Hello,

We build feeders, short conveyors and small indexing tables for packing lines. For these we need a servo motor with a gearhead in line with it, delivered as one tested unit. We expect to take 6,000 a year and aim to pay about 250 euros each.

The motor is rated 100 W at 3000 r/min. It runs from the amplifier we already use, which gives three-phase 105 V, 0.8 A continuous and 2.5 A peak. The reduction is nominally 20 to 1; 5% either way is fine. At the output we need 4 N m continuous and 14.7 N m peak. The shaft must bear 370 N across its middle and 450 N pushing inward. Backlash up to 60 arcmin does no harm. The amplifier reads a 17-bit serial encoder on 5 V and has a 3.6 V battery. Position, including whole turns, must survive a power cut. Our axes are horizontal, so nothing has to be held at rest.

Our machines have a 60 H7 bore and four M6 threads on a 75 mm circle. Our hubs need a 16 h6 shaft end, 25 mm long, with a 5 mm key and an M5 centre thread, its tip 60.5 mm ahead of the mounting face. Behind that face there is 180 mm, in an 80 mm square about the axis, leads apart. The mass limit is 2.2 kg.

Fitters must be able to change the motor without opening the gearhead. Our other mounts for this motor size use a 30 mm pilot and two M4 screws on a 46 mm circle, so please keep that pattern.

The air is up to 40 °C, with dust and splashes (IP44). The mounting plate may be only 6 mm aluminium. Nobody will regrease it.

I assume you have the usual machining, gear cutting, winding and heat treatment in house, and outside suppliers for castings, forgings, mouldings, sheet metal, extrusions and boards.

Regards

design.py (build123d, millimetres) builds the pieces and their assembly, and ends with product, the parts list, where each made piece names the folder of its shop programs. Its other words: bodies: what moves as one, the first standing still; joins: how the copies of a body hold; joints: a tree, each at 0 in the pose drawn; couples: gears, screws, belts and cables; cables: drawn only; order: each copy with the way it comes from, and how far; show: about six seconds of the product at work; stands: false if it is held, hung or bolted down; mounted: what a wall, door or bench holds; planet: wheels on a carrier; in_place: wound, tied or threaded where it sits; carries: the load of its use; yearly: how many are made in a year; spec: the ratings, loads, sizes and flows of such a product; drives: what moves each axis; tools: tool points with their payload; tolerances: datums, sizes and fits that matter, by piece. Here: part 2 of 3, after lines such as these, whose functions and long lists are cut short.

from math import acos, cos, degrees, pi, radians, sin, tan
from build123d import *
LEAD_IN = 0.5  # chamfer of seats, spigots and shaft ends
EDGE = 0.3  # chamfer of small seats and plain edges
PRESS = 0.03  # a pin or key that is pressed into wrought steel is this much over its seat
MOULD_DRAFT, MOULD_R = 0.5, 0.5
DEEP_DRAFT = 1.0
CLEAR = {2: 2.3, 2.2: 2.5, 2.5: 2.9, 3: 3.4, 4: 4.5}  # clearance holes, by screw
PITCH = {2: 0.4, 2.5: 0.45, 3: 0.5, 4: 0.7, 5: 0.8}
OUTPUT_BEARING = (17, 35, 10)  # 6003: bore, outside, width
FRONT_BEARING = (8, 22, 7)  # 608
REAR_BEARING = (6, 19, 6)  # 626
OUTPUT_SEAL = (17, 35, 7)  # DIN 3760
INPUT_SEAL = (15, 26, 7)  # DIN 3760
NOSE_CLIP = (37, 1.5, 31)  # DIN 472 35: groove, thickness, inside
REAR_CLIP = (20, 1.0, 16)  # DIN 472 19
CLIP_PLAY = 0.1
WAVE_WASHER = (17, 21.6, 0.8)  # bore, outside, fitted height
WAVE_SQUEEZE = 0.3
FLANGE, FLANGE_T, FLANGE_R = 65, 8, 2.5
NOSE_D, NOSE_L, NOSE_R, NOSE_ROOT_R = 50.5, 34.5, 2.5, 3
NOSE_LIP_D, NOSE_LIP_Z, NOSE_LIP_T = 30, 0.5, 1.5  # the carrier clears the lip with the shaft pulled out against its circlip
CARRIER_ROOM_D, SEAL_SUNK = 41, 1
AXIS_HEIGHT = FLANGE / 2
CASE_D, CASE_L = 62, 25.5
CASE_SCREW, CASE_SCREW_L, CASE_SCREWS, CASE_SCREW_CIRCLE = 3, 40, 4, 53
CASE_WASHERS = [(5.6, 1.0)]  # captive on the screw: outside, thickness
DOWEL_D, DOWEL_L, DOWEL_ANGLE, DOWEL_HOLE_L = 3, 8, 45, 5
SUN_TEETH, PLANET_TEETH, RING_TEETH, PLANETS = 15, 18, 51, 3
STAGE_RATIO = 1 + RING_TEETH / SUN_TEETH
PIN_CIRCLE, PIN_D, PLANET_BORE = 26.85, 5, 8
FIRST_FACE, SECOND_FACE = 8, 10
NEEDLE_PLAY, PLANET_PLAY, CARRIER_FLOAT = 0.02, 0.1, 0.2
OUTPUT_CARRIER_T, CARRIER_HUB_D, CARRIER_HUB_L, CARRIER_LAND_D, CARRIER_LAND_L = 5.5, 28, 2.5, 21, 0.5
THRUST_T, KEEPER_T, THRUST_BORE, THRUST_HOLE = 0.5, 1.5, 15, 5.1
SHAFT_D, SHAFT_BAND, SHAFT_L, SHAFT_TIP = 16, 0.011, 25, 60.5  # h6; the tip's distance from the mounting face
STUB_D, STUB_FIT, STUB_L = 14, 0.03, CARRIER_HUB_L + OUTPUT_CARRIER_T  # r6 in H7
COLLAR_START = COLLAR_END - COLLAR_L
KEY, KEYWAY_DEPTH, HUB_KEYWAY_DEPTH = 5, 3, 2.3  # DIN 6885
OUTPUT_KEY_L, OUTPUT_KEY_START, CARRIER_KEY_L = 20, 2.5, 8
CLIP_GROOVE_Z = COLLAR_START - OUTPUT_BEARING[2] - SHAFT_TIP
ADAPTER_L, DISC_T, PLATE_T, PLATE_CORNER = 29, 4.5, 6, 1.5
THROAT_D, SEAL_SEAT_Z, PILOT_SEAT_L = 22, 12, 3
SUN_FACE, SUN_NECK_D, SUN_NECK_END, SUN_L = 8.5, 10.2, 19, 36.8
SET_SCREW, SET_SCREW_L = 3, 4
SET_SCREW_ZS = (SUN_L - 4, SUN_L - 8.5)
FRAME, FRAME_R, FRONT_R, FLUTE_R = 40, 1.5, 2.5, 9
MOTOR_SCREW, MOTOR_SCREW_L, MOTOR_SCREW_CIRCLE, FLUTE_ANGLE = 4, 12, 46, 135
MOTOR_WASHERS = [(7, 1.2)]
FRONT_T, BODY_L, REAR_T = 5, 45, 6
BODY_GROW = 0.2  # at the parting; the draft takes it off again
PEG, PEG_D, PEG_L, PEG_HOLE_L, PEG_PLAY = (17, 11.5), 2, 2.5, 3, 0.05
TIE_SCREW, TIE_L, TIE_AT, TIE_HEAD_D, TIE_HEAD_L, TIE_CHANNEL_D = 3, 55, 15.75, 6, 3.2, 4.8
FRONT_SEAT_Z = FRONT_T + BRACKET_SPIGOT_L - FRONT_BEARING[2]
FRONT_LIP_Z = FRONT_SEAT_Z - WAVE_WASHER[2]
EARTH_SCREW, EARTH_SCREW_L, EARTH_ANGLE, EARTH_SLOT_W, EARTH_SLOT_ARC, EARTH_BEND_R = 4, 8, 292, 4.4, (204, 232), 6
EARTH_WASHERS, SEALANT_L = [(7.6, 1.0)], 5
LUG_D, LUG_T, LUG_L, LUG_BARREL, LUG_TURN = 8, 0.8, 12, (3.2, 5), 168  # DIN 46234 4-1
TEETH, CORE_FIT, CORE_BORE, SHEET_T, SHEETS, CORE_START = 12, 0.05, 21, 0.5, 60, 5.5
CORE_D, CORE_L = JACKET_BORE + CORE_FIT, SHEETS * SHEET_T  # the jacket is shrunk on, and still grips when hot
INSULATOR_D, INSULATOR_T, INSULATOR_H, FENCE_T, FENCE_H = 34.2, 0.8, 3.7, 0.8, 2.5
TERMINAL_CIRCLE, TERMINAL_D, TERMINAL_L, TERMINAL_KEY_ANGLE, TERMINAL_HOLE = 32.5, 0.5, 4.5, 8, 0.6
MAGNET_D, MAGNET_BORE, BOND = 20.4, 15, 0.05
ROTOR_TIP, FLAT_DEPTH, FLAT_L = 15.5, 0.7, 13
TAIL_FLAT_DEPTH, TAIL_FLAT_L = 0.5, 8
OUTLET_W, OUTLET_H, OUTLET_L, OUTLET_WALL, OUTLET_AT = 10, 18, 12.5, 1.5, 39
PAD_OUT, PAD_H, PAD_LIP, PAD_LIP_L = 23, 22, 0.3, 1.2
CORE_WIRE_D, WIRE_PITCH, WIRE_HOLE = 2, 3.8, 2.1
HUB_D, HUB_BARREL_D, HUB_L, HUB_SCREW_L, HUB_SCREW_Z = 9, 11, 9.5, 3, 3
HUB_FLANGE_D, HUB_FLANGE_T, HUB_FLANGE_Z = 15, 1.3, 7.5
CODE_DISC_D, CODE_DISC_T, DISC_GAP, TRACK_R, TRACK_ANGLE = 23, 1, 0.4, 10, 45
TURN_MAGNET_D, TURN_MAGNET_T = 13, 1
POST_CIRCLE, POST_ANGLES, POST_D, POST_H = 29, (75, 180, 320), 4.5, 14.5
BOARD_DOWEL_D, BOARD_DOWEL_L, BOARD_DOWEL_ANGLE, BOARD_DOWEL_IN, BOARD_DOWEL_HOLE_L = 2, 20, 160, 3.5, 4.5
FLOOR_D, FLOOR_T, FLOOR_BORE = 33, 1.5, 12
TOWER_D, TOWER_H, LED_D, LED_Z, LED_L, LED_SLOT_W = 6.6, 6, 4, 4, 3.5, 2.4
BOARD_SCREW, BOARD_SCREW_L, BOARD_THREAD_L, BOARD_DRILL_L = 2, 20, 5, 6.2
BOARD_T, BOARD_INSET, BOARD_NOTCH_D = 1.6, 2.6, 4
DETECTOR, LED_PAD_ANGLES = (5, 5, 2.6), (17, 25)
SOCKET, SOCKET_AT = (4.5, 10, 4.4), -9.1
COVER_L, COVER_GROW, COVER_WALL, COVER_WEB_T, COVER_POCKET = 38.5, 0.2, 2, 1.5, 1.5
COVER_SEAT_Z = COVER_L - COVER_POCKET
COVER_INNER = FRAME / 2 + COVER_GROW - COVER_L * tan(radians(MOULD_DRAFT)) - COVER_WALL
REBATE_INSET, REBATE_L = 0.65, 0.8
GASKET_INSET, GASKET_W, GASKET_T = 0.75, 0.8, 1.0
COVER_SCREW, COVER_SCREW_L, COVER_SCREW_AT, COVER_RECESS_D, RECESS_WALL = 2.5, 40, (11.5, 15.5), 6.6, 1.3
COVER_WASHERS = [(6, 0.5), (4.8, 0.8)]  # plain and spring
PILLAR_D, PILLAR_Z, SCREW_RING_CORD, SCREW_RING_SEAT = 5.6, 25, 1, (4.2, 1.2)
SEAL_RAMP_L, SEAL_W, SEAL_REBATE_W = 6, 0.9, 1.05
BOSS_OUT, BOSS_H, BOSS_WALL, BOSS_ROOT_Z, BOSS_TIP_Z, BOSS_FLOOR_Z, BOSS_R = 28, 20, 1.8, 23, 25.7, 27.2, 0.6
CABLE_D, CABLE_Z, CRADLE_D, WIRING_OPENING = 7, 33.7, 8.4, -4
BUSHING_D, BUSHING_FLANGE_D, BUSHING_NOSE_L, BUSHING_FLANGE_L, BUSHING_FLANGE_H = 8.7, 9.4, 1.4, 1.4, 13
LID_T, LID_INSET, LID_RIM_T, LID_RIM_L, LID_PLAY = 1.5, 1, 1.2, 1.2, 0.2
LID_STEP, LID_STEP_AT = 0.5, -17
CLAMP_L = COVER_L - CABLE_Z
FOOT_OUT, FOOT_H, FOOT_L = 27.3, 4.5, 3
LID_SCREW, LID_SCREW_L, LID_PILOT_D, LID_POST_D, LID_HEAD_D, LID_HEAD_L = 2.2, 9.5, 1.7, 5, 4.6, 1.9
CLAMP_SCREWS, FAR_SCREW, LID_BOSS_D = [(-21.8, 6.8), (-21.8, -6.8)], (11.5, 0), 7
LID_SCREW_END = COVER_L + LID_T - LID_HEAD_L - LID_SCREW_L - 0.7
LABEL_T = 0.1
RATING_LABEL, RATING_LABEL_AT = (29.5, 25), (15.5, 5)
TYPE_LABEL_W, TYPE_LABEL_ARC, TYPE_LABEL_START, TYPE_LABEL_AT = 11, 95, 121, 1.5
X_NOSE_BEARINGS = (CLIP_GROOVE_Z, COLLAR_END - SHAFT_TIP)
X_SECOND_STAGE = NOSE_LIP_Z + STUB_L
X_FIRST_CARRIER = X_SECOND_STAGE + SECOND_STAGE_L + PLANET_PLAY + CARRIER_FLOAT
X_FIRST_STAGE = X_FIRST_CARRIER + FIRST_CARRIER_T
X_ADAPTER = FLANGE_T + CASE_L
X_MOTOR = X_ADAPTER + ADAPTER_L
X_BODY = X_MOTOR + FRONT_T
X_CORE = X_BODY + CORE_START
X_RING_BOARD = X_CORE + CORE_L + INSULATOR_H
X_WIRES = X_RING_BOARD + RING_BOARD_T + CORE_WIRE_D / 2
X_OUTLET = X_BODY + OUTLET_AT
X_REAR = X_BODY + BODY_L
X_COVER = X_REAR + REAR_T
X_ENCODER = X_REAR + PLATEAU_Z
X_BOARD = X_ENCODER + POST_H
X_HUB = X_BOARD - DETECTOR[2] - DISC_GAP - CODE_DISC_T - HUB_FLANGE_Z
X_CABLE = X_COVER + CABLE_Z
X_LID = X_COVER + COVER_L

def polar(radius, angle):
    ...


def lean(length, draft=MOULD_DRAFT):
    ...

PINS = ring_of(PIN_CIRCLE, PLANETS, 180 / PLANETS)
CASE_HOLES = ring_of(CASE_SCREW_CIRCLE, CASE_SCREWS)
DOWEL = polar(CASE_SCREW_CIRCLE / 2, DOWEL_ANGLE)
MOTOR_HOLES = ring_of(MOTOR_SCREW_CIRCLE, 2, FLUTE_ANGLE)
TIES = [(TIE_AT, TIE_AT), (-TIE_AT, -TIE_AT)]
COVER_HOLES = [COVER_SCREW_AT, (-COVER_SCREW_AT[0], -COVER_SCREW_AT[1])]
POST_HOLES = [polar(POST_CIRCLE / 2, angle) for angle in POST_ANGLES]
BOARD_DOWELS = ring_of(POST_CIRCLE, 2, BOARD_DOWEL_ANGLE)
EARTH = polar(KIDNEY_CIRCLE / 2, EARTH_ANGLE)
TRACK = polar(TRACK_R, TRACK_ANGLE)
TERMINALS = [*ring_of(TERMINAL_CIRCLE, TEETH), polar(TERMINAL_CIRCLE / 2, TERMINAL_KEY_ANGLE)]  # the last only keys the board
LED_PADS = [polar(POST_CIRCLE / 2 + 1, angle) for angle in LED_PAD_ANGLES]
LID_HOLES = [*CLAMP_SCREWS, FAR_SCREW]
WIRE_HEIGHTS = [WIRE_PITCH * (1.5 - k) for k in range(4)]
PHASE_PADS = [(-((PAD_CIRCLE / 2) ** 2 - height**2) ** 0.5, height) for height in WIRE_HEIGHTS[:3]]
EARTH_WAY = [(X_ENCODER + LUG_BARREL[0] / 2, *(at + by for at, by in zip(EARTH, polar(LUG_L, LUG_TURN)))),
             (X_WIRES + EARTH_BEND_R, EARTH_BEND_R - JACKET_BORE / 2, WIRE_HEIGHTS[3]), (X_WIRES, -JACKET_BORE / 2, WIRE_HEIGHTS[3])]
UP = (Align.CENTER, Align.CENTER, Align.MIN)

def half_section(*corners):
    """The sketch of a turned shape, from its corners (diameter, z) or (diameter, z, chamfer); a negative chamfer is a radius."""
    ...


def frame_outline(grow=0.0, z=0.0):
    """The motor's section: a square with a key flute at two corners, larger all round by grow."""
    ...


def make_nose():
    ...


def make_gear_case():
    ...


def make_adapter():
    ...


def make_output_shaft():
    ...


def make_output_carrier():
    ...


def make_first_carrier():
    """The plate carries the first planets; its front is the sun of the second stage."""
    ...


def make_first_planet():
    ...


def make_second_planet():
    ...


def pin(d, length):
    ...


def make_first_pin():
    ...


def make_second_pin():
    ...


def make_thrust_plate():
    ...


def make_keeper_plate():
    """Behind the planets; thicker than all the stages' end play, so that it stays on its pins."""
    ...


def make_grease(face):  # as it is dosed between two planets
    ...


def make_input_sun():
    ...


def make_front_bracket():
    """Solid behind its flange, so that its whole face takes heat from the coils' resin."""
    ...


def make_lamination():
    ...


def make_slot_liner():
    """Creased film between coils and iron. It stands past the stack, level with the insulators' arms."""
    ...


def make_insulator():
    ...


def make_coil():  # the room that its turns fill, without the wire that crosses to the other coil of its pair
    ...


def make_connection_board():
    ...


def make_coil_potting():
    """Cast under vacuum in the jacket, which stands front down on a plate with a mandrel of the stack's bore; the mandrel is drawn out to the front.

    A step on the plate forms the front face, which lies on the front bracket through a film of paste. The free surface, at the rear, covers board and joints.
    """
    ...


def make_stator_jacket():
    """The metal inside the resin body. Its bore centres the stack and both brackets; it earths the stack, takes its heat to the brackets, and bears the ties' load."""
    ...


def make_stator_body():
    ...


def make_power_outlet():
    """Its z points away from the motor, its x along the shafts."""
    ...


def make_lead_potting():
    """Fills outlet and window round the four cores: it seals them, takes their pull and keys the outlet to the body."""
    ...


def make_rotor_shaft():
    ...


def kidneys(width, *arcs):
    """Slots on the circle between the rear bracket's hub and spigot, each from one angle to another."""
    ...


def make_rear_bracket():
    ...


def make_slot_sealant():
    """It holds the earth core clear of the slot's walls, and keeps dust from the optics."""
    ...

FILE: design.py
# ---------------------------------------------------------------- encoder


def make_disc_hub():
    """It slides on the shaft's tail to set the disc's gap; its set screw on the flat then holds and clocks it."""
    bore, seat, flange = REAR_BEARING[0], HUB_D - BOND, HUB_FLANGE_Z - HUB_FLANGE_T
    with BuildPart() as hub:
        revolve(half_section((bore, 0, EDGE), (HUB_BARREL_D, 0, EDGE), (HUB_BARREL_D, flange), (HUB_FLANGE_D, flange, EDGE), (HUB_FLANGE_D, HUB_FLANGE_Z),
                             (seat, HUB_FLANGE_Z), (seat, HUB_L, EDGE), (bore, HUB_L)), Axis.Z)
        with Locations(Location((0, 0, HUB_SCREW_Z), (0, 90, 0))):
            Cylinder(SET_SCREW / 2, HUB_BARREL_D, align=UP, mode=Mode.SUBTRACT)
    return hub.part


def make_encoder_frame():
    with BuildPart() as frame:
        # The floor sits on the board's two dowels, and leaves room for the earth lug
        with BuildSketch():
            Circle(FLOOR_D / 2)
            Circle(FLOOR_BORE / 2, mode=Mode.SUBTRACT)
            with Locations(BOARD_DOWELS):
                Circle(BOARD_DOWEL_D / 2 + PEG_PLAY, mode=Mode.SUBTRACT)
            add(kidneys(LUG_D + 2 * EDGE, (EARTH_SLOT_ARC[0] + 10, EARTH_ANGLE)), mode=Mode.SUBTRACT)
        extrude(amount=FLOOR_T)
        with Locations(POST_HOLES):
            Cone(POST_D / 2, POST_D / 2 - lean(POST_H), POST_H, align=UP)
            Cone(CLEAR[BOARD_SCREW] / 2 + lean(POST_H), CLEAR[BOARD_SCREW] / 2, POST_H, align=UP, mode=Mode.SUBTRACT)
        # The LED sits in a tower under the code track; its wires leave by the slot
        with Locations(TRACK):
            Cone(TOWER_D / 2, TOWER_D / 2 - lean(TOWER_H, DEEP_DRAFT), TOWER_H, align=UP)
        with Locations((*TRACK, LED_Z)):
            Cylinder((LED_D + BOND) / 2, TOWER_H, align=UP, mode=Mode.SUBTRACT)
        with BuildSketch(Plane.XY.offset(FLOOR_T)):
            SlotCenterPoint(polar(TRACK_R + TOWER_D / 2, TRACK_ANGLE), polar(TRACK_R - 0.2, TRACK_ANGLE), LED_SLOT_W)
        extrude(amount=TOWER_H, taper=-DEEP_DRAFT, mode=Mode.SUBTRACT)
    return frame.part


def board_outline():
    with BuildSketch() as outline:
        add(frame_outline(-BOARD_INSET))
        for x, y in COVER_HOLES:
            SlotCenterPoint((x, 1.2 * y), (x, y), BOARD_NOTCH_D, mode=Mode.SUBTRACT)
        with Locations(POST_HOLES):
            Circle((BOARD_SCREW + 0.2) / 2, mode=Mode.SUBTRACT)
        with Locations(BOARD_DOWELS):
            Circle((BOARD_DOWEL_D + PEG_PLAY) / 2, mode=Mode.SUBTRACT)
    return outline.sketch


def make_encoder_board():
    with BuildPart() as board:
        extrude(board_outline(), BOARD_T)
    return board.part


def make_cover_gasket():  # squeezed by a fifth
    with BuildPart() as gasket:
        extrude(frame_outline(-GASKET_INSET), GASKET_T)
        extrude(frame_outline(-GASKET_INSET - GASKET_W), GASKET_T, mode=Mode.SUBTRACT)
    return gasket.part


def screw_recesses(d):
    """Round the cover's screws, open to the outside."""
    with BuildSketch() as recesses:
        for x, y in COVER_HOLES:
            SlotCenterPoint((x, 1.3 * y), (x, y), d)
    return recesses.sketch


def screw_corners(radius):
    """The two corners of the cover that hold its screws, out to that radius round them."""
    with BuildSketch() as corners:
        with Locations([Rot(0, 0, turn) * Pos(COVER_SCREW_AT[0] - radius, COVER_SCREW_AT[1] - radius) for turn in (0, 180)]):
            RectangleRounded(FRAME / 2, FRAME / 2, radius, align=Align.MIN)
    return corners.sketch


def lid_pocket(inset=0.0):
    """The shallow pocket in the cover's rear that the lid's rim goes into."""
    with BuildSketch() as pocket:
        add(frame_outline(COVER_GROW - lean(COVER_L) - COVER_WALL - inset))
        add(screw_corners(COVER_RECESS_D / 2 + RECESS_WALL + inset), mode=Mode.SUBTRACT)
    return pocket.sketch


def cable_room(inner_end):
    """Inside the cable boss, between its two screw posts."""
    with BuildSketch() as room:
        with Locations((BOSS_WALL - BOSS_OUT, 0)):
            Rectangle(inner_end + BOSS_OUT - BOSS_WALL, BOSS_H - 2 * BOSS_WALL, align=(Align.MIN, Align.CENTER))
        for x, y in CLAMP_SCREWS:
            SlotCenterPoint((x, 1.5 * y), (x, y), LID_POST_D, mode=Mode.SUBTRACT)
    return room.sketch


def cover_skin():
    """The cover's outside, with its cable boss."""
    root, narrower = FRAME / 2 - 1, lean(CABLE_Z - BOSS_ROOT_Z, DEEP_DRAFT)
    with BuildPart() as skin:
        loft([frame_outline(COVER_GROW), frame_outline(COVER_GROW - lean(COVER_L), COVER_L)], ruled=True)
        with BuildPart() as boss:
            with BuildSketch(Plane.XY.offset(CABLE_Z)):
                with Locations((-BOSS_OUT, 0)):
                    RectangleRounded(BOSS_OUT - root, BOSS_H, BOSS_R, align=(Align.MIN, Align.CENTER))
            with BuildSketch(Plane.XY.offset(BOSS_ROOT_Z)):
                with Locations((-BOSS_OUT - narrower, 0)):
                    RectangleRounded(BOSS_OUT - root + narrower, BOSS_H + 2 * narrower, BOSS_R, align=(Align.MIN, Align.CENTER))
            loft(ruled=True)
            split(bisect_by=Plane((-root, 0, BOSS_ROOT_Z), z_dir=(BOSS_TIP_Z - BOSS_ROOT_Z, 0, BOSS_OUT - root)))
    return skin.part


def under_seal(lift=0.0):
    """What lies under the lid's joint, which runs from the cable's middle up a ramp to the floor of the pocket."""
    low, high = CABLE_Z + lift, COVER_SEAT_Z + lift
    with BuildPart() as block:
        with BuildSketch(Plane.XZ):
            Polygon((-2 * BOSS_OUT, PILLAR_Z), (FRAME, PILLAR_Z), (FRAME, high), (SEAL_RAMP_L - COVER_INNER, high), (-COVER_INNER, low), (-2 * BOSS_OUT, low), align=None)
        extrude(amount=2 * FRAME, both=True)
    return block.part


def round_opening(half_width, lift):
    """A block over the cable boss and the wiring opening, from the lid down to so far over the joint."""
    with BuildPart() as block:
        with Locations((WIRING_OPENING + half_width - BOSS_H / 2 + BOSS_WALL, 0, COVER_L)):
            Box(2 * BOSS_OUT - FRAME / 2, 2 * half_width, COVER_L - BOSS_FLOOR_Z, align=(Align.MAX, Align.CENTER, Align.MAX))
        add(under_seal(lift), mode=Mode.SUBTRACT)
    return block.part


def seal_band(width, thickness):
    """Round the wiring opening and inside the clamp's screws, from the floor of the rebate up."""
    with BuildPart() as band:
        with BuildSketch(Plane.XY.offset(BOSS_FLOOR_Z)):
            offset(cable_room(WIRING_OPENING), width)
        extrude(amount=COVER_L - BOSS_FLOOR_Z)
        add(under_seal(thickness - REBATE_L), mode=Mode.INTERSECT)
        add(under_seal(-REBATE_L), mode=Mode.SUBTRACT)
    return band.part


def cradle():
    with BuildPart() as hole:
        with Locations(Location((-BOSS_OUT, 0, CABLE_Z), (0, 90, 0))):
            Cylinder(CRADLE_D / 2, 3 * BOSS_WALL)
    return hole.part


def make_lid_gasket():  # squeezed by a fifth
    """Its two ends butt on the cable's bushing."""
    with BuildPart() as gasket:
        add(seal_band(SEAL_W, GASKET_T))
        extrude(cable_room(WIRING_OPENING), COVER_L, mode=Mode.SUBTRACT)
        add(cradle(), mode=Mode.SUBTRACT)
    return gasket.part


def cover_room():
    """What the core forms: the room for the encoder, less a pillar under each screw and a collar round the opening, and the gasket's rebate."""
    depth = COVER_SEAT_Z - COVER_WEB_T
    with BuildPart() as room:
        loft([frame_outline(COVER_GROW - COVER_WALL), frame_outline(COVER_GROW - COVER_WALL - lean(depth), depth)], ruled=True)
        fillet(room.edges().group_by(Axis.Z)[-1], EDGE)
        extrude(frame_outline(-REBATE_INSET), REBATE_L)
        extrude(Plane.XY.offset(PILLAR_Z) * screw_recesses(PILLAR_D), COVER_L - PILLAR_Z, taper=-DEEP_DRAFT, mode=Mode.SUBTRACT)
        add(round_opening(BOSS_H / 2 + COVER_WEB_T, -REBATE_L - COVER_WEB_T), mode=Mode.SUBTRACT)
    return room.part


def make_encoder_cover():
    web_z, (ring_d, ring_l) = COVER_SEAT_Z - COVER_WEB_T, SCREW_RING_SEAT
    with BuildPart() as cover:
        add(cover_skin())
        add(cover_room(), mode=Mode.SUBTRACT)
        extrude(Plane.XY.offset(COVER_SEAT_Z) * screw_recesses(COVER_RECESS_D), COVER_POCKET, mode=Mode.SUBTRACT)
        # The lid's pocket, its joint with the gasket's rebate, the wiring opening and the screw posts
        extrude(Plane.XY.offset(COVER_SEAT_Z) * lid_pocket(), COVER_POCKET, mode=Mode.SUBTRACT)
        add(round_opening(BOSS_H / 2 + LID_PLAY, 0), mode=Mode.SUBTRACT)
        add(seal_band(SEAL_REBATE_W, GASKET_T), mode=Mode.SUBTRACT)
        extrude(Plane.XY.offset(COVER_L) * cable_room(WIRING_OPENING), BOSS_FLOOR_Z - COVER_L, taper=MOULD_DRAFT, mode=Mode.SUBTRACT)
        add(cradle(), mode=Mode.SUBTRACT)
        with Locations((*FAR_SCREW, LID_SCREW_END - 1)):
            Cone(LID_POST_D / 2 - lean(web_z - LID_SCREW_END + 1, DEEP_DRAFT), LID_POST_D / 2, web_z - LID_SCREW_END + 1, align=UP)
        with Locations([(x, y, LID_SCREW_END) for x, y in LID_HOLES]):
            Cone(LID_PILOT_D / 2 - 0.05, LID_PILOT_D / 2 + 0.05, COVER_L - LID_SCREW_END, align=UP, mode=Mode.SUBTRACT)
        with Locations([(x, y, PILLAR_Z) for x, y in COVER_HOLES]):
            Cone(CLEAR[COVER_SCREW] / 2, CLEAR[COVER_SCREW] / 2 + lean(COVER_SEAT_Z - PILLAR_Z), COVER_SEAT_Z - PILLAR_Z, align=UP, mode=Mode.SUBTRACT)
        with Locations([(x, y, COVER_SEAT_Z - ring_l) for x, y in COVER_HOLES]):
            Cylinder(ring_d / 2, ring_l, align=UP, mode=Mode.SUBTRACT)
    return cover.part


def make_encoder_lid():
    side, foot_top = FRAME / 2 + COVER_GROW, LID_PLAY - BOSS_H / 2
    with BuildPart() as lid:
        # The clamp's skirt presses on the cable's bushing and on the gasket
        with BuildSketch() as clamp:
            with Locations((-BOSS_OUT, 0)):
                RectangleRounded(BOSS_OUT + WIRING_OPENING + BOSS_WALL, BOSS_H, BOSS_R, align=(Align.MIN, Align.CENTER))
        extrude(amount=-CLAMP_L, taper=MOULD_DRAFT)
        extrude(cable_room(WIRING_OPENING), -CLAMP_L, taper=-MOULD_DRAFT, mode=Mode.SUBTRACT)
        with Locations((0, 0, -COVER_L)):
            add([under_seal(), cradle()], mode=Mode.SUBTRACT)
        with Locations([(x, y, -COVER_POCKET) for x, y in CLAMP_SCREWS]):
            Cylinder(LID_HEAD_D / 2 + 0.7, COVER_POCKET, align=UP)
        with BuildSketch():
            with Locations((-FOOT_OUT, foot_top)):
                Rectangle(FOOT_OUT - side, FOOT_H, align=(Align.MIN, Align.MAX))
            with Locations((BOSS_WALL - FOOT_OUT, foot_top)):
                Rectangle(FOOT_OUT, FOOT_H - BOSS_WALL, align=(Align.MIN, Align.MAX), mode=Mode.SUBTRACT)
        extrude(amount=-FOOT_L)
        with BuildSketch() as plate:
            add(frame_outline(-LID_INSET))
            add(screw_corners(COVER_RECESS_D / 2 + LID_PLAY), mode=Mode.SUBTRACT)
            add(clamp.sketch)
            with Locations((-FOOT_OUT, foot_top)):
                Rectangle(FOOT_OUT - COVER_INNER, FOOT_H, align=(Align.MIN, Align.MAX))
        extrude(amount=LID_T)
        # Over the cable the lid stands a step higher
        with BuildSketch(Plane.XY.offset(LID_T)):
            add(plate.sketch)
            with Locations((LID_STEP_AT, 0)):
                Rectangle(FRAME, FRAME, align=(Align.MAX, Align.CENTER), mode=Mode.INTERSECT)
        extrude(amount=LID_STEP)
        # Rim, boss and screw holes
        with BuildSketch():
            add(lid_pocket(LID_PLAY))
            add(lid_pocket(LID_PLAY + LID_RIM_T), mode=Mode.SUBTRACT)
            split(bisect_by=Plane.YZ.offset(WIRING_OPENING))
        extrude(amount=-LID_RIM_L)
        with Locations((*FAR_SCREW, -COVER_POCKET)):
            Cylinder(LID_BOSS_D / 2, COVER_POCKET, align=UP)
        with Locations([(x, y, LID_T + LID_STEP) for x, y in LID_HOLES]):
            CounterBoreHole(CLEAR[LID_SCREW] / 2, LID_HEAD_D / 2, LID_HEAD_L + LID_STEP)
    return lid.part


# ---------------------------------------------------------------- bought parts, drawn simply


def make_ring(bore, outside, width, edge=None):
    """Washers, magnets, needle sets, the code disc and bearing rings."""
    with BuildPart() as ring:
        with BuildSketch():
            Circle(outside / 2)
            Circle(bore / 2, mode=Mode.SUBTRACT)
        extrude(amount=width)
        if edge:
            chamfer(ring.edges().filter_by(GeomType.CIRCLE).group_by(SortBy.RADIUS)[-1], edge)
    return ring.part


def make_inner_ring(bore, outside, width):
    return make_ring(bore, bore + 0.32 * (outside - bore), width)


def make_outer_ring(bore, outside, width):
    return make_ring(bore + 0.32 * (outside - bore) + 0.6, outside, width, EDGE)


def make_lip_seal(shaft, outside, width):
    """Its back on z = 0, its lip toward +z, drawn as it presses on the shaft."""
    with BuildPart() as seal:
        revolve(half_section((shaft + 1.5, 0), (outside, 0, EDGE), (outside, width, LEAD_IN), (outside - 3, width), (outside - 3, 1.5), (shaft + 4, 1.5),
                             (shaft + 3, width - 1.5), (shaft + 1, width - 1.5), (shaft - 0.4, width - 2.5), (shaft + 1.5, 2)), Axis.Z)
    return seal.part


def make_circlip(groove, thickness, inside):
    with BuildPart() as clip:
        with BuildSketch():
            Circle(groove / 2)
            Circle(inside / 2, mode=Mode.SUBTRACT)
            with PolarLocations(inside / 2, 2, 90 - 16, 32, endpoint=True):
                Circle(groove / 18)
            with PolarLocations(inside / 2, 2, 90 - 16, 32, endpoint=True):
                Circle(groove / 40, mode=Mode.SUBTRACT)
            Rectangle(groove / 10, groove, align=(Align.CENTER, Align.MIN), mode=Mode.SUBTRACT)
        extrude(amount=thickness)
    return clip.part


def make_dowel():  # ISO 2338
    return pin(DOWEL_D, DOWEL_L)


def make_key(length, square_end=False):
    """DIN 6885, along x from 0, its underside on z = 0."""
    with BuildPart() as key:
        with BuildSketch():
            with Locations((length / 2, 0)):
                SlotOverall(length, KEY)
                if square_end:
                    Rectangle(length / 2, KEY, align=(Align.MIN, Align.CENTER))
        extrude(amount=KEY)
    return key.part


def make_cap_screw(d, length):  # ISO 4762
    head, key = {3: (5.5, 2.5), 4: (7, 3)}[d]
    with BuildPart() as screw:
        revolve(half_section((0, -length), (d, -length, 0.12 * d), (d, 0), (head, 0), (head, d, 0.1 * d), (0, d)), Axis.Z)
        with BuildSketch(Plane.XY.offset(d)):
            RegularPolygon(key / 2, 6, major_radius=False)
        extrude(amount=-0.55 * d, mode=Mode.SUBTRACT)
    return screw.part


def make_pan_screw(d, length, point=0.12):  # ISO 7045; with a long point, ISO 7049
    head, high = {2: (4, 1.6), 2.2: (4.2, 1.8), 2.5: (5, 2.1), 4: (8, 3.1)}[d]
    with BuildPart() as screw:
        revolve(half_section((0, -length), (d, -length, point * d), (d, 0), (head, 0), (head, high, -0.55 * high), (0, high)), Axis.Z)
        with BuildSketch(Plane.XY.offset(high)):
            Rectangle(0.5 * head, 0.12 * head)
            Rectangle(0.12 * head, 0.5 * head)
        extrude(amount=-0.6 * high, mode=Mode.SUBTRACT)
    return screw.part


def washers_t(washers):
    return sum(thick for _, thick in washers)


def with_washers(screw, washers):
    """A screw with captive washers, whose underside is z = 0."""
    with BuildPart() as unit:
        with Locations((0, 0, washers_t(washers))):
            add(screw)
        for k, (outside, thick) in enumerate(washers):
            with Locations((0, 0, washers_t(washers[:k]))):
                Cylinder(outside / 2, thick, align=UP)
    return unit.part


def make_o_ring(bore, cord):
    with BuildPart() as ring:
        Torus((bore + cord) / 2, cord / 2)
    return ring.part


def make_set_screw(length):  # ISO 4026
    with BuildPart() as screw:
        revolve(half_section((0, -length), (SET_SCREW, -length, 0.12 * SET_SCREW), (SET_SCREW, 0), (0, 0)), Axis.Z)
        with BuildSketch():
            RegularPolygon(SET_SCREW / 4, 6, major_radius=False)
        extrude(amount=-0.4 * length, mode=Mode.SUBTRACT)
    return screw.part


def make_earth_lug():
    """A ring terminal, its barrel toward +x."""
    barrel_d, barrel_l = LUG_BARREL
    with BuildPart() as lug:
        with BuildSketch():
            Circle(LUG_D / 2)
            Rectangle(LUG_L - barrel_l / 2, barrel_d - LUG_T, align=(Align.MIN, Align.CENTER))
            Circle(EARTH_SCREW / 2 + 0.15, mode=Mode.SUBTRACT)
        extrude(amount=LUG_T)
        with Locations(Location((LUG_L - barrel_l / 2, 0, barrel_d / 2 + BOND), (0, 90, 0))):
            Cylinder(barrel_d / 2, barrel_l)
    return lug.part


def make_terminal_pin():
    with BuildPart() as terminal:
        Cylinder(TERMINAL_D / 2, TERMINAL_L, align=UP)
    return terminal.part


def make_led():
    with BuildPart() as led:
        revolve(half_section((0, 0), (LED_D, 0), (LED_D, LED_L), (LED_D - 1, LED_L), (LED_D - 1, LED_L + 1.5, -1.2), (0, LED_L + 1.5)), Axis.Z)
        with GridLocations(0, 1.2, 1, 2):
            Cylinder(0.25, 2, align=(Align.CENTER, Align.CENTER, Align.MAX))
    return led.part


def make_detector():
    """A photodiode array under its grating glass, which faces +z."""
    with BuildPart() as detector:
        Box(*DETECTOR[:2], DETECTOR[2] - 1, align=UP)
        Box(DETECTOR[0] - 1, DETECTOR[1] - 1, DETECTOR[2], align=UP)
    return detector.part


def make_board_socket():
    wide, long, high = SOCKET
    with BuildPart() as socket:
        Box(wide, long, high, align=UP)
        with Locations((0, 0, 1)):
            Box(wide - 1, long - 1, high, align=UP, mode=Mode.SUBTRACT)
            Box(wide, 2, high, align=(Align.MIN, Align.CENTER, Align.MIN), mode=Mode.SUBTRACT)
    return socket.part


def make_board_plug():
    wide, long, high = SOCKET
    with BuildPart() as plug:
        Box(wide - 1 + PRESS, long - 1 + PRESS, high - 1, align=UP)
        Box(wide / 2, 2, high - 1, align=(Align.MIN, Align.CENTER, Align.MIN))
        with Locations((0, 0, high - 1)):
            Box(wide, long, 1.8, align=UP)
    return plug.part


def make_cable_bushing():  # drawn as moulded; the clamp squeezes its neck
    """Its z points into the cover, from the boss's outer face."""
    with BuildPart() as bushing:
        revolve(half_section((CABLE_D, -BUSHING_NOSE_L), (BUSHING_FLANGE_D, -BUSHING_NOSE_L, -LEAD_IN), (BUSHING_FLANGE_D, -0.1), (BUSHING_D, -0.1),
                             (BUSHING_D, BOSS_WALL + 0.1), (CABLE_D, BOSS_WALL + 0.1)), Axis.Z)
        # The flange inside takes the cable's pull
        with BuildSketch(Plane.XY.offset(BOSS_WALL + 0.1)):
            RectangleRounded(BUSHING_FLANGE_D, BUSHING_FLANGE_H, 2)
            Circle(CABLE_D / 2, mode=Mode.SUBTRACT)
        extrude(amount=BUSHING_FLANGE_L)
    return bushing.part


PLUG_PITCH, PLUG_L, PLUG_NOSE_L = 4.2, 12, 10


def plug_width(rows):
    return rows * PLUG_PITCH + 1.4


def make_plug(rows):
    """A keyed plug of rows x rows poles with its latch; the wires come in at z = 0."""
    with BuildPart() as plug:
        Box(plug_width(rows), plug_width(rows), PLUG_L, align=UP)
        with BuildSketch(Plane.XY.offset(PLUG_L)) as noses:
            with GridLocations(PLUG_PITCH, PLUG_PITCH, rows, rows):
                Rectangle(3.6, 3.6)
            chamfer(noses.vertices().group_by(Axis.Y)[0], 0.8)
            with GridLocations(PLUG_PITCH, PLUG_PITCH, rows, rows):
                Circle(1, mode=Mode.SUBTRACT)
        extrude(amount=PLUG_NOSE_L)
        with Locations((0, plug_width(rows) / 2, PLUG_L - 3)):
            Box(3.4, 1.5, 2, align=(Align.CENTER, Align.MIN, Align.MIN))
        with Locations((0, plug_width(rows) / 2 + 1.5, 4)):
            Box(3.4, 1.2, PLUG_L + 2, align=(Align.CENTER, Align.MIN, Align.MIN))
    return plug.part


def make_rating_label():
    with BuildPart() as label:
        with BuildSketch():
            RectangleRounded(*RATING_LABEL, 0.5)
        extrude(amount=LABEL_T)
    return label.part


def make_type_label():
    with BuildPart() as label:
        revolve(half_section((CASE_D, 0), (CASE_D + 2 * LABEL_T, 0), (CASE_D + 2 * LABEL_T, TYPE_LABEL_W), (CASE_D, TYPE_LABEL_W)), Axis.Z, TYPE_LABEL_ARC)
    return label.part


def point(x, across=0.0, up=0.0):
    return [x, across, AXIS_HEIGHT + up]


def rearward(x, across=0.0, up=0.0, turn=0.0):
    """The place of a piece whose z points to the encoder."""
    return Pos(*point(x, across, up)) * Plane.YZ.location * Rot(0, 0, turn)


def forward(x, across=0.0, up=0.0, turn=0.0):
    """The place of a piece whose z points to the output."""
    return rearward(x, across, up, turn) * Rot(180, 0, 0)


def on_shaft(x, radius):
    """The place of a key or set screw, whose z points away from the axis."""
    return Plane(point(x, radius), x_dir=(1, 0, 0), z_dir=(0, 1, 0)).location


POWER_PLUG_AT, ENCODER_PLUG_AT = [-125, -62, plug_width(2) / 2], [-100, -96, plug_width(3) / 2]
X_SUN = X_MOTOR + FRONT_SEAT_Z - SUN_L
X_LID_SCREWS = X_LID + LID_T - LID_HEAD_L

if __name__ == "__main__":
    output_inner, output_outer = make_inner_ring(*OUTPUT_BEARING), make_outer_ring(*OUTPUT_BEARING)
    first_planet, second_planet, thrust_plate, keeper_plate = make_first_planet(), make_second_planet(), make_thrust_plate(), make_keeper_plate()
    first_pin, second_pin = make_first_pin(), make_second_pin()
    first_grease, second_grease = make_grease(FIRST_FACE), make_grease(SECOND_FACE)
    first_needles, second_needles = (make_ring(PIN_D + NEEDLE_PLAY, PLANET_BORE, face) for face in (FIRST_FACE, SECOND_FACE))
    lamination, insulator, coil = make_lamination(), make_insulator(), make_coil()
    slot_liner, terminal_pin, board_dowel = make_slot_liner(), make_terminal_pin(), pin(BOARD_DOWEL_D, BOARD_DOWEL_L)
    case_screw = with_washers(make_cap_screw(CASE_SCREW, CASE_SCREW_L), CASE_WASHERS)
    motor_screw = with_washers(make_cap_screw(MOTOR_SCREW, MOTOR_SCREW_L), MOTOR_WASHERS)
    cover_screw = with_washers(make_pan_screw(COVER_SCREW, COVER_SCREW_L), COVER_WASHERS)
    earth_screw = with_washers(make_pan_screw(EARTH_SCREW, EARTH_SCREW_L), EARTH_WASHERS)
    tie_screw, set_screw, screw_ring = make_cap_screw(TIE_SCREW, TIE_L), make_set_screw(SET_SCREW_L), make_o_ring(COVER_SCREW, SCREW_RING_CORD)
    board_screw, lid_screw = make_pan_screw(BOARD_SCREW, BOARD_SCREW_L), make_pan_screw(LID_SCREW, LID_SCREW_L, 0.4)
    on_pad = Plane(point(X_OUTLET, -PAD_OUT), x_dir=(1, 0, 0), z_dir=(0, -1, 0)).location

    stages = ((X_SECOND_STAGE, SECOND_FACE), (X_FIRST_STAGE, FIRST_FACE))
    second_x, first_x = (x + THRUST_T + PLANET_PLAY / 2 for x, _ in stages)
    label_up = FRAME / 2 + BODY_GROW - lean(BODY_L - RATING_LABEL_AT[0])
    assembly = Compound(children=[
        rearward(0) * make_nose(),  # Nose-1
        rearward(FLANGE_T) * make_gear_case(),  # Gear case-1
        rearward(X_ADAPTER) * make_adapter(),  # Adapter-1
        rearward(FLANGE_T - DOWEL_L / 2, *DOWEL) * make_dowel(),  # Dowel-1
        *[rearward(X_ADAPTER + DISC_T, *at) * case_screw for at in CASE_HOLES],  # Case screw
        rearward(-SHAFT_TIP) * make_output_shaft(),  # Output shaft-1
        on_shaft(OUTPUT_KEY_START - SHAFT_TIP, SHAFT_D / 2 - KEYWAY_DEPTH) * make_key(OUTPUT_KEY_L),  # Output key-1
        on_shaft(X_SECOND_STAGE - CARRIER_KEY_L, STUB_D / 2 - KEYWAY_DEPTH) * make_key(CARRIER_KEY_L, True),  # Carrier key-1
        *[rearward(x) * output_inner for x in X_NOSE_BEARINGS],  # Output bearing inner ring
        *[rearward(x) * output_outer for x in X_NOSE_BEARINGS],  # Output bearing outer ring
        rearward(CLIP_GROOVE_Z - NOSE_CLIP[1] - CLIP_PLAY / 2) * make_circlip(*NOSE_CLIP),  # Nose circlip-1
        rearward(SEAL_SUNK - NOSE_L) * make_lip_seal(*OUTPUT_SEAL),  # Output seal-1
        rearward(NOSE_LIP_Z) * make_output_carrier(),  # Output carrier-1
        rearward(X_FIRST_CARRIER) * make_first_carrier(),  # First carrier-1
        *[rearward(x) * thrust_plate for x, _ in stages],  # Thrust plate
        *[rearward(x + THRUST_T + face + PLANET_PLAY) * keeper_plate for x, face in stages],  # Keeper plate
        *[rearward(X_SECOND_STAGE - OUTPUT_CARRIER_T, *at) * second_pin for at in PINS],  # Second pin
        *[rearward(second_x, *at) * second_needles for at in PINS],  # Second needle set
        *[rearward(second_x, *at) * second_planet for at in PINS],  # Second planet
        *[rearward(X_FIRST_CARRIER, *at) * first_pin for at in PINS],  # First pin
        *[rearward(first_x, *at) * first_needles for at in PINS],  # First needle set
        *[rearward(first_x, *at) * first_planet for at in PINS],  # First planet
        *[rearward(second_x, turn=360 * k / PLANETS) * second_grease for k in range(PLANETS)],  # Second grease dose
        *[rearward(first_x, turn=360 * k / PLANETS) * first_grease for k in range(PLANETS)],  # First grease dose
        rearward(X_SUN) * make_input_sun(),  # Input sun-1
        *[on_shaft(X_SUN + z, FRONT_BEARING[0] / 2 - FLAT_DEPTH + SET_SCREW_L) * set_screw for z in SET_SCREW_ZS],  # Set screw
        forward(X_ADAPTER + SEAL_SEAT_Z + INPUT_SEAL[2]) * make_lip_seal(*INPUT_SEAL),  # Input seal-1
        *[rearward(X_BODY, *at) * motor_screw for at in MOTOR_HOLES],  # Motor screw
        rearward(X_MOTOR) * make_front_bracket(),  # Front bracket-1
        *[forward(X_MOTOR + TIE_HEAD_L, *at) * tie_screw for at in TIES],  # Tie screw
        rearward(X_MOTOR + FRONT_LIP_Z - WAVE_SQUEEZE) * make_ring(*WAVE_WASHER[:2], WAVE_WASHER[2] + WAVE_SQUEEZE),  # Wave washer-1
        rearward(X_MOTOR + FRONT_SEAT_Z) * make_inner_ring(*FRONT_BEARING),  # Front bearing inner ring-1
        rearward(X_MOTOR + FRONT_SEAT_Z) * make_outer_ring(*FRONT_BEARING),  # Front bearing outer ring-1
        rearward(X_BODY) * make_stator_body(),  # Stator body-1
        rearward(X_BODY) * make_stator_jacket(),  # Stator jacket-1
        *[rearward(X_CORE + k * SHEET_T) * lamination for k in range(SHEETS)],  # Lamination
        *[rearward(X_CORE - INSULATOR_T, turn=360 * (k + 0.5) / TEETH) * slot_liner for k in range(TEETH)],  # Slot liner
        forward(X_CORE) * insulator,  # Insulator-1
        rearward(X_CORE + CORE_L) * insulator,  # Insulator-2
        *[rearward(X_CORE + CORE_L + INSULATOR_T, *at) * terminal_pin for at in TERMINALS],  # Terminal pin
        *[rearward(X_CORE + CORE_L / 2, turn=360 * k / TEETH) * coil for k in range(TEETH)],  # Coil
        rearward(X_CORE) * make_coil_potting(),  # Coil potting-1
        rearward(X_RING_BOARD) * make_connection_board(),  # Connection board-1
        on_pad * make_power_outlet(),  # Power outlet-1
        on_pad * make_lead_potting(),  # Lead potting-1
        rearward(X_MOTOR - ROTOR_TIP) * make_rotor_shaft(),  # Rotor shaft-1
        rearward(X_CORE) * make_ring(MAGNET_BORE, MAGNET_D, CORE_L, EDGE),  # Rotor magnet-1
        rearward(X_REAR) * make_rear_bracket(),  # Rear bracket-1
        rearward(X_REAR) * make_inner_ring(*REAR_BEARING),  # Rear bearing inner ring-1
        rearward(X_REAR) * make_outer_ring(*REAR_BEARING),  # Rear bearing outer ring-1
        rearward(X_REAR + REAR_BEARING[2] + CLIP_PLAY / 2) * make_circlip(*REAR_CLIP),  # Rear circlip-1
        rearward(X_ENCODER, *EARTH, LUG_TURN) * make_earth_lug(),  # Earth lug-1
        rearward(X_ENCODER + LUG_T, *EARTH) * earth_screw,  # Earth screw-1
        rearward(X_REAR) * make_slot_sealant(),  # Slot sealant-1
        *[rearward(X_ENCODER - BOARD_DOWEL_IN, *at) * board_dowel for at in BOARD_DOWELS],  # Board dowel
        rearward(X_ENCODER) * make_encoder_frame(),  # Encoder frame-1
        rearward(X_ENCODER + LED_Z, *TRACK, TRACK_ANGLE) * make_led(),  # Encoder LED-1
        rearward(X_HUB) * make_disc_hub(),  # Disc hub-1
        rearward(X_HUB + HUB_FLANGE_Z) * make_ring(HUB_D, CODE_DISC_D, CODE_DISC_T),  # Code disc-1
        rearward(X_HUB + HUB_FLANGE_Z + CODE_DISC_T) * make_ring(HUB_D, TURN_MAGNET_D, TURN_MAGNET_T),  # Turn magnet-1
        on_shaft(X_HUB + HUB_SCREW_Z, REAR_BEARING[0] / 2 - TAIL_FLAT_DEPTH + HUB_SCREW_L) * make_set_screw(HUB_SCREW_L),  # Hub screw-1
        rearward(X_BOARD) * make_encoder_board(),  # Encoder board-1
        forward(X_BOARD, *TRACK, TRACK_ANGLE) * make_detector(),  # Detector-1
        rearward(X_BOARD + BOARD_T, SOCKET_AT) * make_board_socket(),  # Board socket-1
        rearward(X_BOARD + BOARD_T + 1, SOCKET_AT) * make_board_plug(),  # Board plug-1
        *[rearward(X_BOARD + BOARD_T, *at) * board_screw for at in POST_HOLES],  # Board screw
        rearward(X_COVER) * make_cover_gasket(),  # Cover gasket-1
        rearward(X_COVER) * make_encoder_cover(),  # Encoder cover-1
        *[rearward(X_COVER + COVER_SEAT_Z - SCREW_RING_SEAT[1] + SCREW_RING_CORD / 2, *at) * screw_ring for at in COVER_HOLES],  # Screw O-ring
        *[rearward(X_COVER + COVER_SEAT_Z, *at) * cover_screw for at in COVER_HOLES],  # Cover screw
        Location(point(X_CABLE, -BOSS_OUT), (-90, 0, 0)) * make_cable_bushing(),  # Cable bushing-1
        rearward(X_COVER) * make_lid_gasket(),  # Lid gasket-1
        rearward(X_LID) * make_encoder_lid(),  # Encoder lid-1
        *[rearward(X_LID_SCREWS, *at) * lid_screw for at in LID_HOLES],  # Lid screw
        Location(point(X_BODY + RATING_LABEL_AT[0], RATING_LABEL_AT[1], label_up), (0, -MOULD_DRAFT, 0)) * make_rating_label(),  # Rating label-1
        rearward(FLANGE_T + TYPE_LABEL_AT, turn=TYPE_LABEL_START) * make_type_label(),  # Type label-1
        Plane(POWER_PLUG_AT, x_dir=(0, -1, 0), z_dir=(-1, 0, 0)).location * make_plug(2),  # Power plug-1
        Plane(ENCODER_PLUG_AT, x_dir=(0, -1, 0), z_dir=(-1, 0, 0)).location * make_plug(3),  # Encoder plug-1
    ])


def copies(name, count, first=1):
    return [f"{name}-{k}" for k in range(first, first + count)]


def made(folder, material, finish):
    return {"folder": folder, "material": material, "finish": finish}


def bought(name, material, finish, **more):
    return {"bought": name, "material": material, "finish": finish, **more}


def screw_with_washers(name, d, length, washers, finish):
    thread = {"male": True, "d": d, "pitch": PITCH[d], "from": [0, 0, 0], "to": [0, 0, washers_t(washers) - length]}
    return bought(f"{name}, M{d}x{length}", "bolt steel 23MnB4", finish, threads=[thread])


def put(names, way, travel):
    return {"put": [names] if isinstance(names, str) else names, "from": way, "travel": travel}


def group(name, first, *steps):
    return {"group": name, "steps": [{"put": [first]}, *steps]}


def hinge(name, on, at=(0, 0), x=0):
    return {"name": name, "type": "hinge", "on": on, "moves": name, "at": point(x, *at), "axis": [1, 0, 0]}


def cable(d, finish, *places):
    """Each place is a point and the way that the cable runs there."""
    return {"d": d, "finish": finish, "through": [["frame", list(at), list(way)] for at, way in places]}


FRONT, REAR, ABOVE, NEAR, FAR = [-1, 0, 0], [1, 0, 0], [0, 0, 1], [0, -1, 0], [0, 1, 0]
STAGE_PLANETS = range(1, PLANETS + 1)
GREASE = "gear grease, lithium soap with EP additives, NLGI 1"

SLEEVE = [((96, -47, 29), (-1, -0.1, -0.15)), ((63, -49, 21), (-1, -0.05, -0.2)), ((18, -51, 14), (-1, -0.08, -0.14)),
          ((-29, -56, 8), (-1, -0.1, -0.1)), ((POWER_PLUG_AT[0] + 22, *POWER_PLUG_AT[1:]), FRONT)]
ENCODER_LEAD = [(point(X_CABLE, -FRAME / 2), NEAR), (point(X_CABLE, -BOSS_OUT - BUSHING_NOSE_L), NEAR), ((141, -43, 29), (-1, -0.4, -0.4)),
                ((124, -51, 18), (-0.7, -0.5, -0.5)), ((112, -62, 7), (-0.7, -0.7, -0.3)), ((98, -75, 3.5), (-1, -0.7, 0)), ((80, -83, 3.5), (-1, -0.25, 0)),
                ((28, -90, 3.5), (-1, -0.12, 0)), ((-30, -96, 3.5), (-1, -0.05, 0)), (ENCODER_PLUG_AT, FRONT)]

# From the board's plug, along and across
SERVICE_LOOP = [(8, 10.5, FAR), (2.5, 15.8, FRONT), (-2, 11.8, NEAR), (1, 7.9, (1, -0.25, 0)), (4, 4, NEAR), (0, 0, FRONT)]


def power_core(k, finish):
    """From its pad or lug through window and outlet, along the sleeve, to its pole of the plug."""
    height, (across, up) = WIRE_HEIGHTS[k], [(-1, 1), (1, 1), (-1, -1), (1, -1)][k]
    beside = lambda at, by: (at[0], at[1] + by * across, at[2] + by * up)
    start = [(point(X_WIRES, *PHASE_PADS[k]), NEAR)] if k < 3 else [(point(*at), way) for at, way in zip(EARTH_WAY, ((0, *polar(1, LUG_TURN)), FRONT, NEAR))]
    return cable(CORE_WIRE_D, finish, *start, (point(X_WIRES, -FRAME / 2, height), NEAR), (point(X_OUTLET, -PAD_OUT - OUTLET_L + 1, height), NEAR),
                 *[(beside(at, 1.1), way) for at, way in SLEEVE], (beside(POWER_PLUG_AT, PLUG_PITCH / 2), FRONT))


def encoder_pair(k, finish):
    """From the cable's end in the boss to the plug on the board, in a loop that is long enough to plug it in with the cover held aside."""
    up, plug = 2 * (1.5 - k), X_BOARD + BOARD_T + SOCKET[2] + 1.8
    loop = [(point(plug + along, SOCKET_AT + across, up), way) for along, across, way in SERVICE_LOOP]
    return cable(1.2, finish, (point(X_CABLE, -FRAME / 2, 0.7 * up), FAR), (point(X_CABLE, SOCKET_AT, up), FAR), *loop)


def led_wire(k, finish):
    """From a pin of the LED, past the rim of the disc, to its pad under the board."""
    out, side = polar(1, TRACK_ANGLE), polar(0.6 - 1.2 * k, TRACK_ANGLE + 90)
    at = lambda radius: point(X_ENCODER + LED_Z - 1.5, radius * out[0] + side[0], radius * out[1] + side[1])
    return cable(0.6, finish, (at(TRACK_R), (0, *out)), (at(TRACK_R + TOWER_D / 2), (0, *out)), (point(X_BOARD, *LED_PADS[k]), REAR))


product = {
    "name": "AC servo motor, 100 W, with 1:20 planetary gearhead",
    "yearly": 6000,
    "pieces": {
        "Nose": made("nose", "cast iron", "black paint"),
        "Gear case": made("gear_case", "alloy steel 42CrMo4", "black paint"),
        "Adapter": made("adapter", "cast iron", "black paint"),
        "Output shaft": made("output_shaft", "steel C45", "steel"),
        "Output carrier": made("output_carrier", "steel C45", "steel"),
        "First carrier": made("first_carrier", "sintered steel", "steel"),
        "First planet": made("first_planet", "case-hardening steel 16MnCr5", "steel"),
        "Second planet": made("second_planet", "case-hardening steel 16MnCr5", "steel"),
        "First pin": made("first_pin", "bearing steel 100Cr6", "steel"),
        "Second pin": made("second_pin", "bearing steel 100Cr6", "steel"),
        "Thrust plate": made("thrust_plate", "spring steel", "steel"),
        "Keeper plate": made("keeper_plate", "spring steel", "steel"),
        "Input sun": made("input_sun", "case-hardening steel 16MnCr5", "steel"),
        "Front bracket": made("front_bracket", "aluminium A380", "aluminium"),
        "Stator body": made("stator_body", "PPS-GF40", "#26241f plastic"),
        "Stator jacket": made("stator_jacket", "aluminium 6063-T6", "aluminium"),
        "Lamination": made("lamination", "electrical steel M400-50A", "steel"),
        "Insulator": made("insulator", "PBT-GF30 V0", "white plastic"),
        "Connection board": made("connection_board", "FR4", "green plastic"),
        "Power outlet": made("power_outlet", "PBT-GF30 V0", "black plastic"),
        "Rotor shaft": made("rotor_shaft", "steel C45", "steel"),
        "Rear bracket": made("rear_bracket", "aluminium A380", "black paint"),
        "Disc hub": made("disc_hub", "aluminium 6061-T6", "aluminium"),
        "Encoder frame": made("encoder_frame", "PPS-GF40", "black plastic"),
        "Encoder board": made("encoder_board", "FR4", "green plastic"),
        "Cover gasket": made("cover_gasket", "rubber FKM", "black rubber"),
        "Encoder cover": made("encoder_cover", "PBT-GF30 V0", "black plastic"),
        "Lid gasket": made("lid_gasket", "rubber NBR", "black rubber"),
        "Encoder lid": made("encoder_lid", "PBT-GF30 V0", "black plastic"),
        "Output bearing inner ring": {"bought": "BEARING 6003"},
        "Output bearing outer ring": {"bought": "BEARING 6003"},
        # The rotor's two bearings are shielded (2Z) and filled for life with a polyurea grease for 150 C
        "Front bearing inner ring": {"bought": "BEARING 608"},
        "Front bearing outer ring": {"bought": "BEARING 608"},
        "Rear bearing inner ring": {"bought": "BEARING 626"},
        "Rear bearing outer ring": {"bought": "BEARING 626"},
        "Dowel": {"bought": "ISO2338 3x8"},
        "Board dowel": {"bought": "ISO2338 2x20"},
        "Case screw": screw_with_washers("socket cap screw with captive spring washer", CASE_SCREW, CASE_SCREW_L, CASE_WASHERS, "blackened steel"),
        "Motor screw": screw_with_washers("socket cap screw with captive spring washer", MOTOR_SCREW, MOTOR_SCREW_L, MOTOR_WASHERS, "zinc steel"),
        "Earth screw": screw_with_washers("pan head screw with captive toothed washer", EARTH_SCREW, EARTH_SCREW_L, EARTH_WASHERS, "zinc steel"),
        "Cover screw": screw_with_washers("pan head screw with plain shank and captive spring and plain washers", COVER_SCREW, COVER_SCREW_L, COVER_WASHERS, "zinc steel"),
        # Tie, set, hub and board screws go in with thread locker
        "Tie screw": {"bought": "ISO4762 M3x55"},
        "Set screw": {"bought": "ISO4026 M3x4"},
        "Hub screw": {"bought": "ISO4026 M3x3"},
        "Board screw": {"bought": "ISO7045 M2x20"},
        "Lid screw": {"bought": "TAPPING 2.2x9.5"},
        "Screw O-ring": {"bought": "ORING 2.5x1"},
        "Output key": bought("parallel key DIN 6885 A 5x5x20", "steel C45", "steel"),
        "Carrier key": bought("parallel key DIN 6885 AB 5x5x8", "steel C45", "steel"),
        "Nose circlip": bought("circlip DIN 472 35x1.5", "spring steel", "blackened steel", flexible=True),
        "Rear circlip": bought("circlip DIN 472 19x1", "spring steel", "blackened steel", flexible=True),
        "Wave washer": bought("wave spring washer for a 608 bearing, 1.6 high free, 30 N at 0.8", "spring steel", "steel", flexible=True, grams=0.3),
        "Output seal": bought("radial shaft lip seal DIN 3760 17x35x7 NBR", "rubber NBR", "black rubber", grams=7),
        "Input seal": bought("radial shaft lip seal DIN 3760 15x26x7 FKM", "rubber FKM", "black rubber", grams=4),
        "First needle set": bought("needle roller and cage assembly K 5x8x8", "bearing steel 100Cr6", "steel", grams=0.7),
        "Second needle set": bought("needle roller and cage assembly K 5x8x10", "bearing steel 100Cr6", "steel", grams=0.9),
        # 7.5 g for life, a third of the gear room; needles, plates, teeth and the seals' lips are coated from it as they go in
        "First grease dose": bought(GREASE, "grease", "#b08a3c plastic", grams=1.1),
        "Second grease dose": bought(GREASE, "grease", "#b08a3c plastic", grams=1.4),
        # Film, wire and resins are bought by weight; the winding line cuts and creases the liners, winds the coils and casts the resins in the stator
        "Slot liner": bought("slot insulation, polyester film 0.125 on the reel, class F", "PET", "white plastic", flexible=True),
        "Coil": bought("stator winding of enamelled copper wire 0.236, class F, 98 turns", "copper", "copper", grams=2.9),
        "Terminal pin": bought("terminal pin with barbed foot, tinned bronze, 0.5x4.5", "phosphor bronze", "tin"),
        "Coil potting": bought("casting resin, epoxy filled with alumina, 1.2 W/mK, class F", "resin", "black plastic", grams=14),
        "Lead potting": bought("casting resin, epoxy", "resin", "black plastic"),
        "Slot sealant": bought("silicone sealant, neutral cure", "silicone", "white rubber"),
        "Rotor magnet": bought("rotor ring magnet, NdFeB N38SH for 150 C, 10 poles, 20.4x15x30", "steel", "nickel", grams=34),
        "Earth lug": bought("crimp ring terminal DIN 46234 4-1", "brass C260", "tin"),
        "Encoder LED": bought("infrared LED 850 nm 20 mA with collimating lens", "glass", "nickel", grams=0.2),
        "Code disc": bought("encoder code disc, chrome on glass, 23x9x1, 17 bit", "glass", "clear", grams=1),
        "Turn magnet": bought("ring magnet, ferrite, 2 poles, 13x9x1", "steel", "dark grey plastic", grams=0.4),
        "Detector": bought("photodiode array with grating, 17 bit, 5 V 25 mA", "glass", "black plastic", grams=0.2),
        "Board socket": bought("socket Molex Pico-Clasp, 8 poles, 105 C", "PA6", "white plastic", grams=0.2),
        "Board plug": bought("plug Molex Pico-Clasp, 8 poles, 105 C", "PA6", "white plastic", grams=0.1),
        "Cable bushing": bought("cable grommet with strain-relief flange, moulded on the 7 mm lead", "rubber CR", "black rubber"),
        "Power plug": bought("keyed plug, 4 poles, 4.2 pitch, 600 V 9 A", "PA6", "white plastic", grams=3),
        "Encoder plug": bought("keyed plug, 9 poles, 4.2 pitch", "PA6", "white plastic", grams=5),
        "Rating label": bought("self-adhesive polyester label 29.5x25", "PET", "white plastic"),
        "Type label": bought("self-adhesive polyester label 51x11", "PET", "white plastic"),
    },
    "bodies": {
        "frame": ["Nose-1"],
        "output": ["Output shaft-1", "Output key-1", "Carrier key-1", *copies("Output bearing inner ring", 2), "Output carrier-1",
                   *copies("Second pin", PLANETS), "Thrust plate-1", "Keeper plate-1", *copies("Second grease dose", PLANETS)],
        **{f"second planet {k}": [f"Second planet-{k}", f"Second needle set-{k}"] for k in STAGE_PLANETS},
        "first carrier": ["First carrier-1", *copies("First pin", PLANETS), "Thrust plate-2", "Keeper plate-2", *copies("First grease dose", PLANETS)],
        **{f"first planet {k}": [f"First planet-{k}", f"First needle set-{k}"] for k in STAGE_PLANETS},
        "rotor": ["Rotor shaft-1", "Rotor magnet-1", "Front bearing inner ring-1", "Rear bearing inner ring-1", "Input sun-1", *copies("Set screw", 2),
                  "Disc hub-1", "Code disc-1", "Turn magnet-1", "Hub screw-1"],
    },
    # The screwed joints of nose, case and adapter have a film of liquid gasket, which is not drawn, and so have the resin's end faces
    # The jacket's ends bear bare on the brackets' turned faces
    "joins": [
        *[[ring, "Output shaft-1", "press"] for ring in copies("Output bearing inner ring", 2)],
        ["Output carrier-1", "Output shaft-1", "press"], ["Output key-1", "Output shaft-1", "press"],  # the carrier key lies tight in its open keyway, shut in by the thrust plate
        *[[pin, "Output carrier-1", "press"] for pin in copies("Second pin", PLANETS)],
        *[[pin, "First carrier-1", "press"] for pin in copies("First pin", PLANETS)],
        ["Output seal-1", "Nose-1", "press"], ["Input seal-1", "Adapter-1", "press"], ["Dowel-1", "Nose-1", "press"],
        ["Front bearing inner ring-1", "Rotor shaft-1", "press"], ["Rear bearing inner ring-1", "Rotor shaft-1", "press"],
        ["Rotor magnet-1", "Rotor shaft-1", "glue"], ["Code disc-1", "Disc hub-1", "glue"], ["Turn magnet-1", "Disc hub-1", "glue"],
        ["Stator body-1", "Stator jacket-1", "overmould"],
        # The sheets drop from the die into a nest and are baked into a stack by their bonding varnish; the jacket is shrunk on it
        *[[f"Lamination-{k}", f"Lamination-{k + 1}", "glue"] for k in range(1, SHEETS)],
        *[[sheet, "Stator jacket-1", "press"] for sheet in copies("Lamination", SHEETS)],
        *[[terminal, to, how] for terminal in copies("Terminal pin", len(TERMINALS)) for to, how in (("Insulator-2", "press"), ("Connection board-1", "solder"))],
        *[[f"Coil-{k}", f"Terminal pin-{k}", "solder"] for k in range(1, TEETH + 1)],
        # The casting resin bonds liners, insulators, coils and connection board into the stator
        ["Insulator-1", "Lamination-1", "glue"], ["Insulator-2", f"Lamination-{SHEETS}", "glue"],
        *[[cast_in, "Coil potting-1", "glue"] for cast_in in (*copies("Slot liner", TEETH), *copies("Insulator", 2), *copies("Coil", TEETH), "Connection board-1")],
        *[[dowel, "Rear bracket-1", "press"] for dowel in copies("Board dowel", 2)], ["Slot sealant-1", "Rear bracket-1", "glue"],
        ["Power outlet-1", "Stator body-1", "glue"], ["Lead potting-1", "Power outlet-1", "glue"], ["Lead potting-1", "Stator body-1", "glue"],
        ["Encoder LED-1", "Encoder frame-1", "glue"], ["Detector-1", "Encoder board-1", "solder"], ["Board socket-1", "Encoder board-1", "solder"],
        ["Board plug-1", "Board socket-1", "press"],
        ["Rating label-1", "Stator body-1", "glue"], ["Type label-1", "Gear case-1", "glue"],
    ],
    "joints": [
        hinge("output", "frame", x=COLLAR_START - SHAFT_TIP),
        *[hinge(f"second planet {k}", "output", PINS[k - 1], X_SECOND_STAGE + SECOND_FACE / 2) for k in STAGE_PLANETS],
        hinge("first carrier", "frame", x=X_FIRST_CARRIER),  # it has no bearing, and floats on its teeth to share the load
        *[hinge(f"first planet {k}", "first carrier", PINS[k - 1], X_FIRST_STAGE + FIRST_FACE / 2) for k in STAGE_PLANETS],
        hinge("rotor", "frame", x=X_CORE),
    ],
    "couples": [
        *[{"follows": f"second planet {k}", "drive": "output", "ratio": -RING_TEETH / PLANET_TEETH, "planet": True,
           "between": [f"Second planet-{k}", "Gear case-1"]} for k in STAGE_PLANETS],
        {"follows": "first carrier", "drive": "output", "ratio": STAGE_RATIO, "planet": True, "between": ["First carrier-1", "Second planet-1"]},
        *[{"follows": f"first planet {k}", "drive": "first carrier", "ratio": -RING_TEETH / PLANET_TEETH, "planet": True,
           "between": [f"First planet-{k}", "Gear case-1"]} for k in STAGE_PLANETS],
        {"follows": "rotor", "drive": "first carrier", "ratio": STAGE_RATIO, "planet": True, "between": ["Input sun-1", "First planet-1"]},
    ],
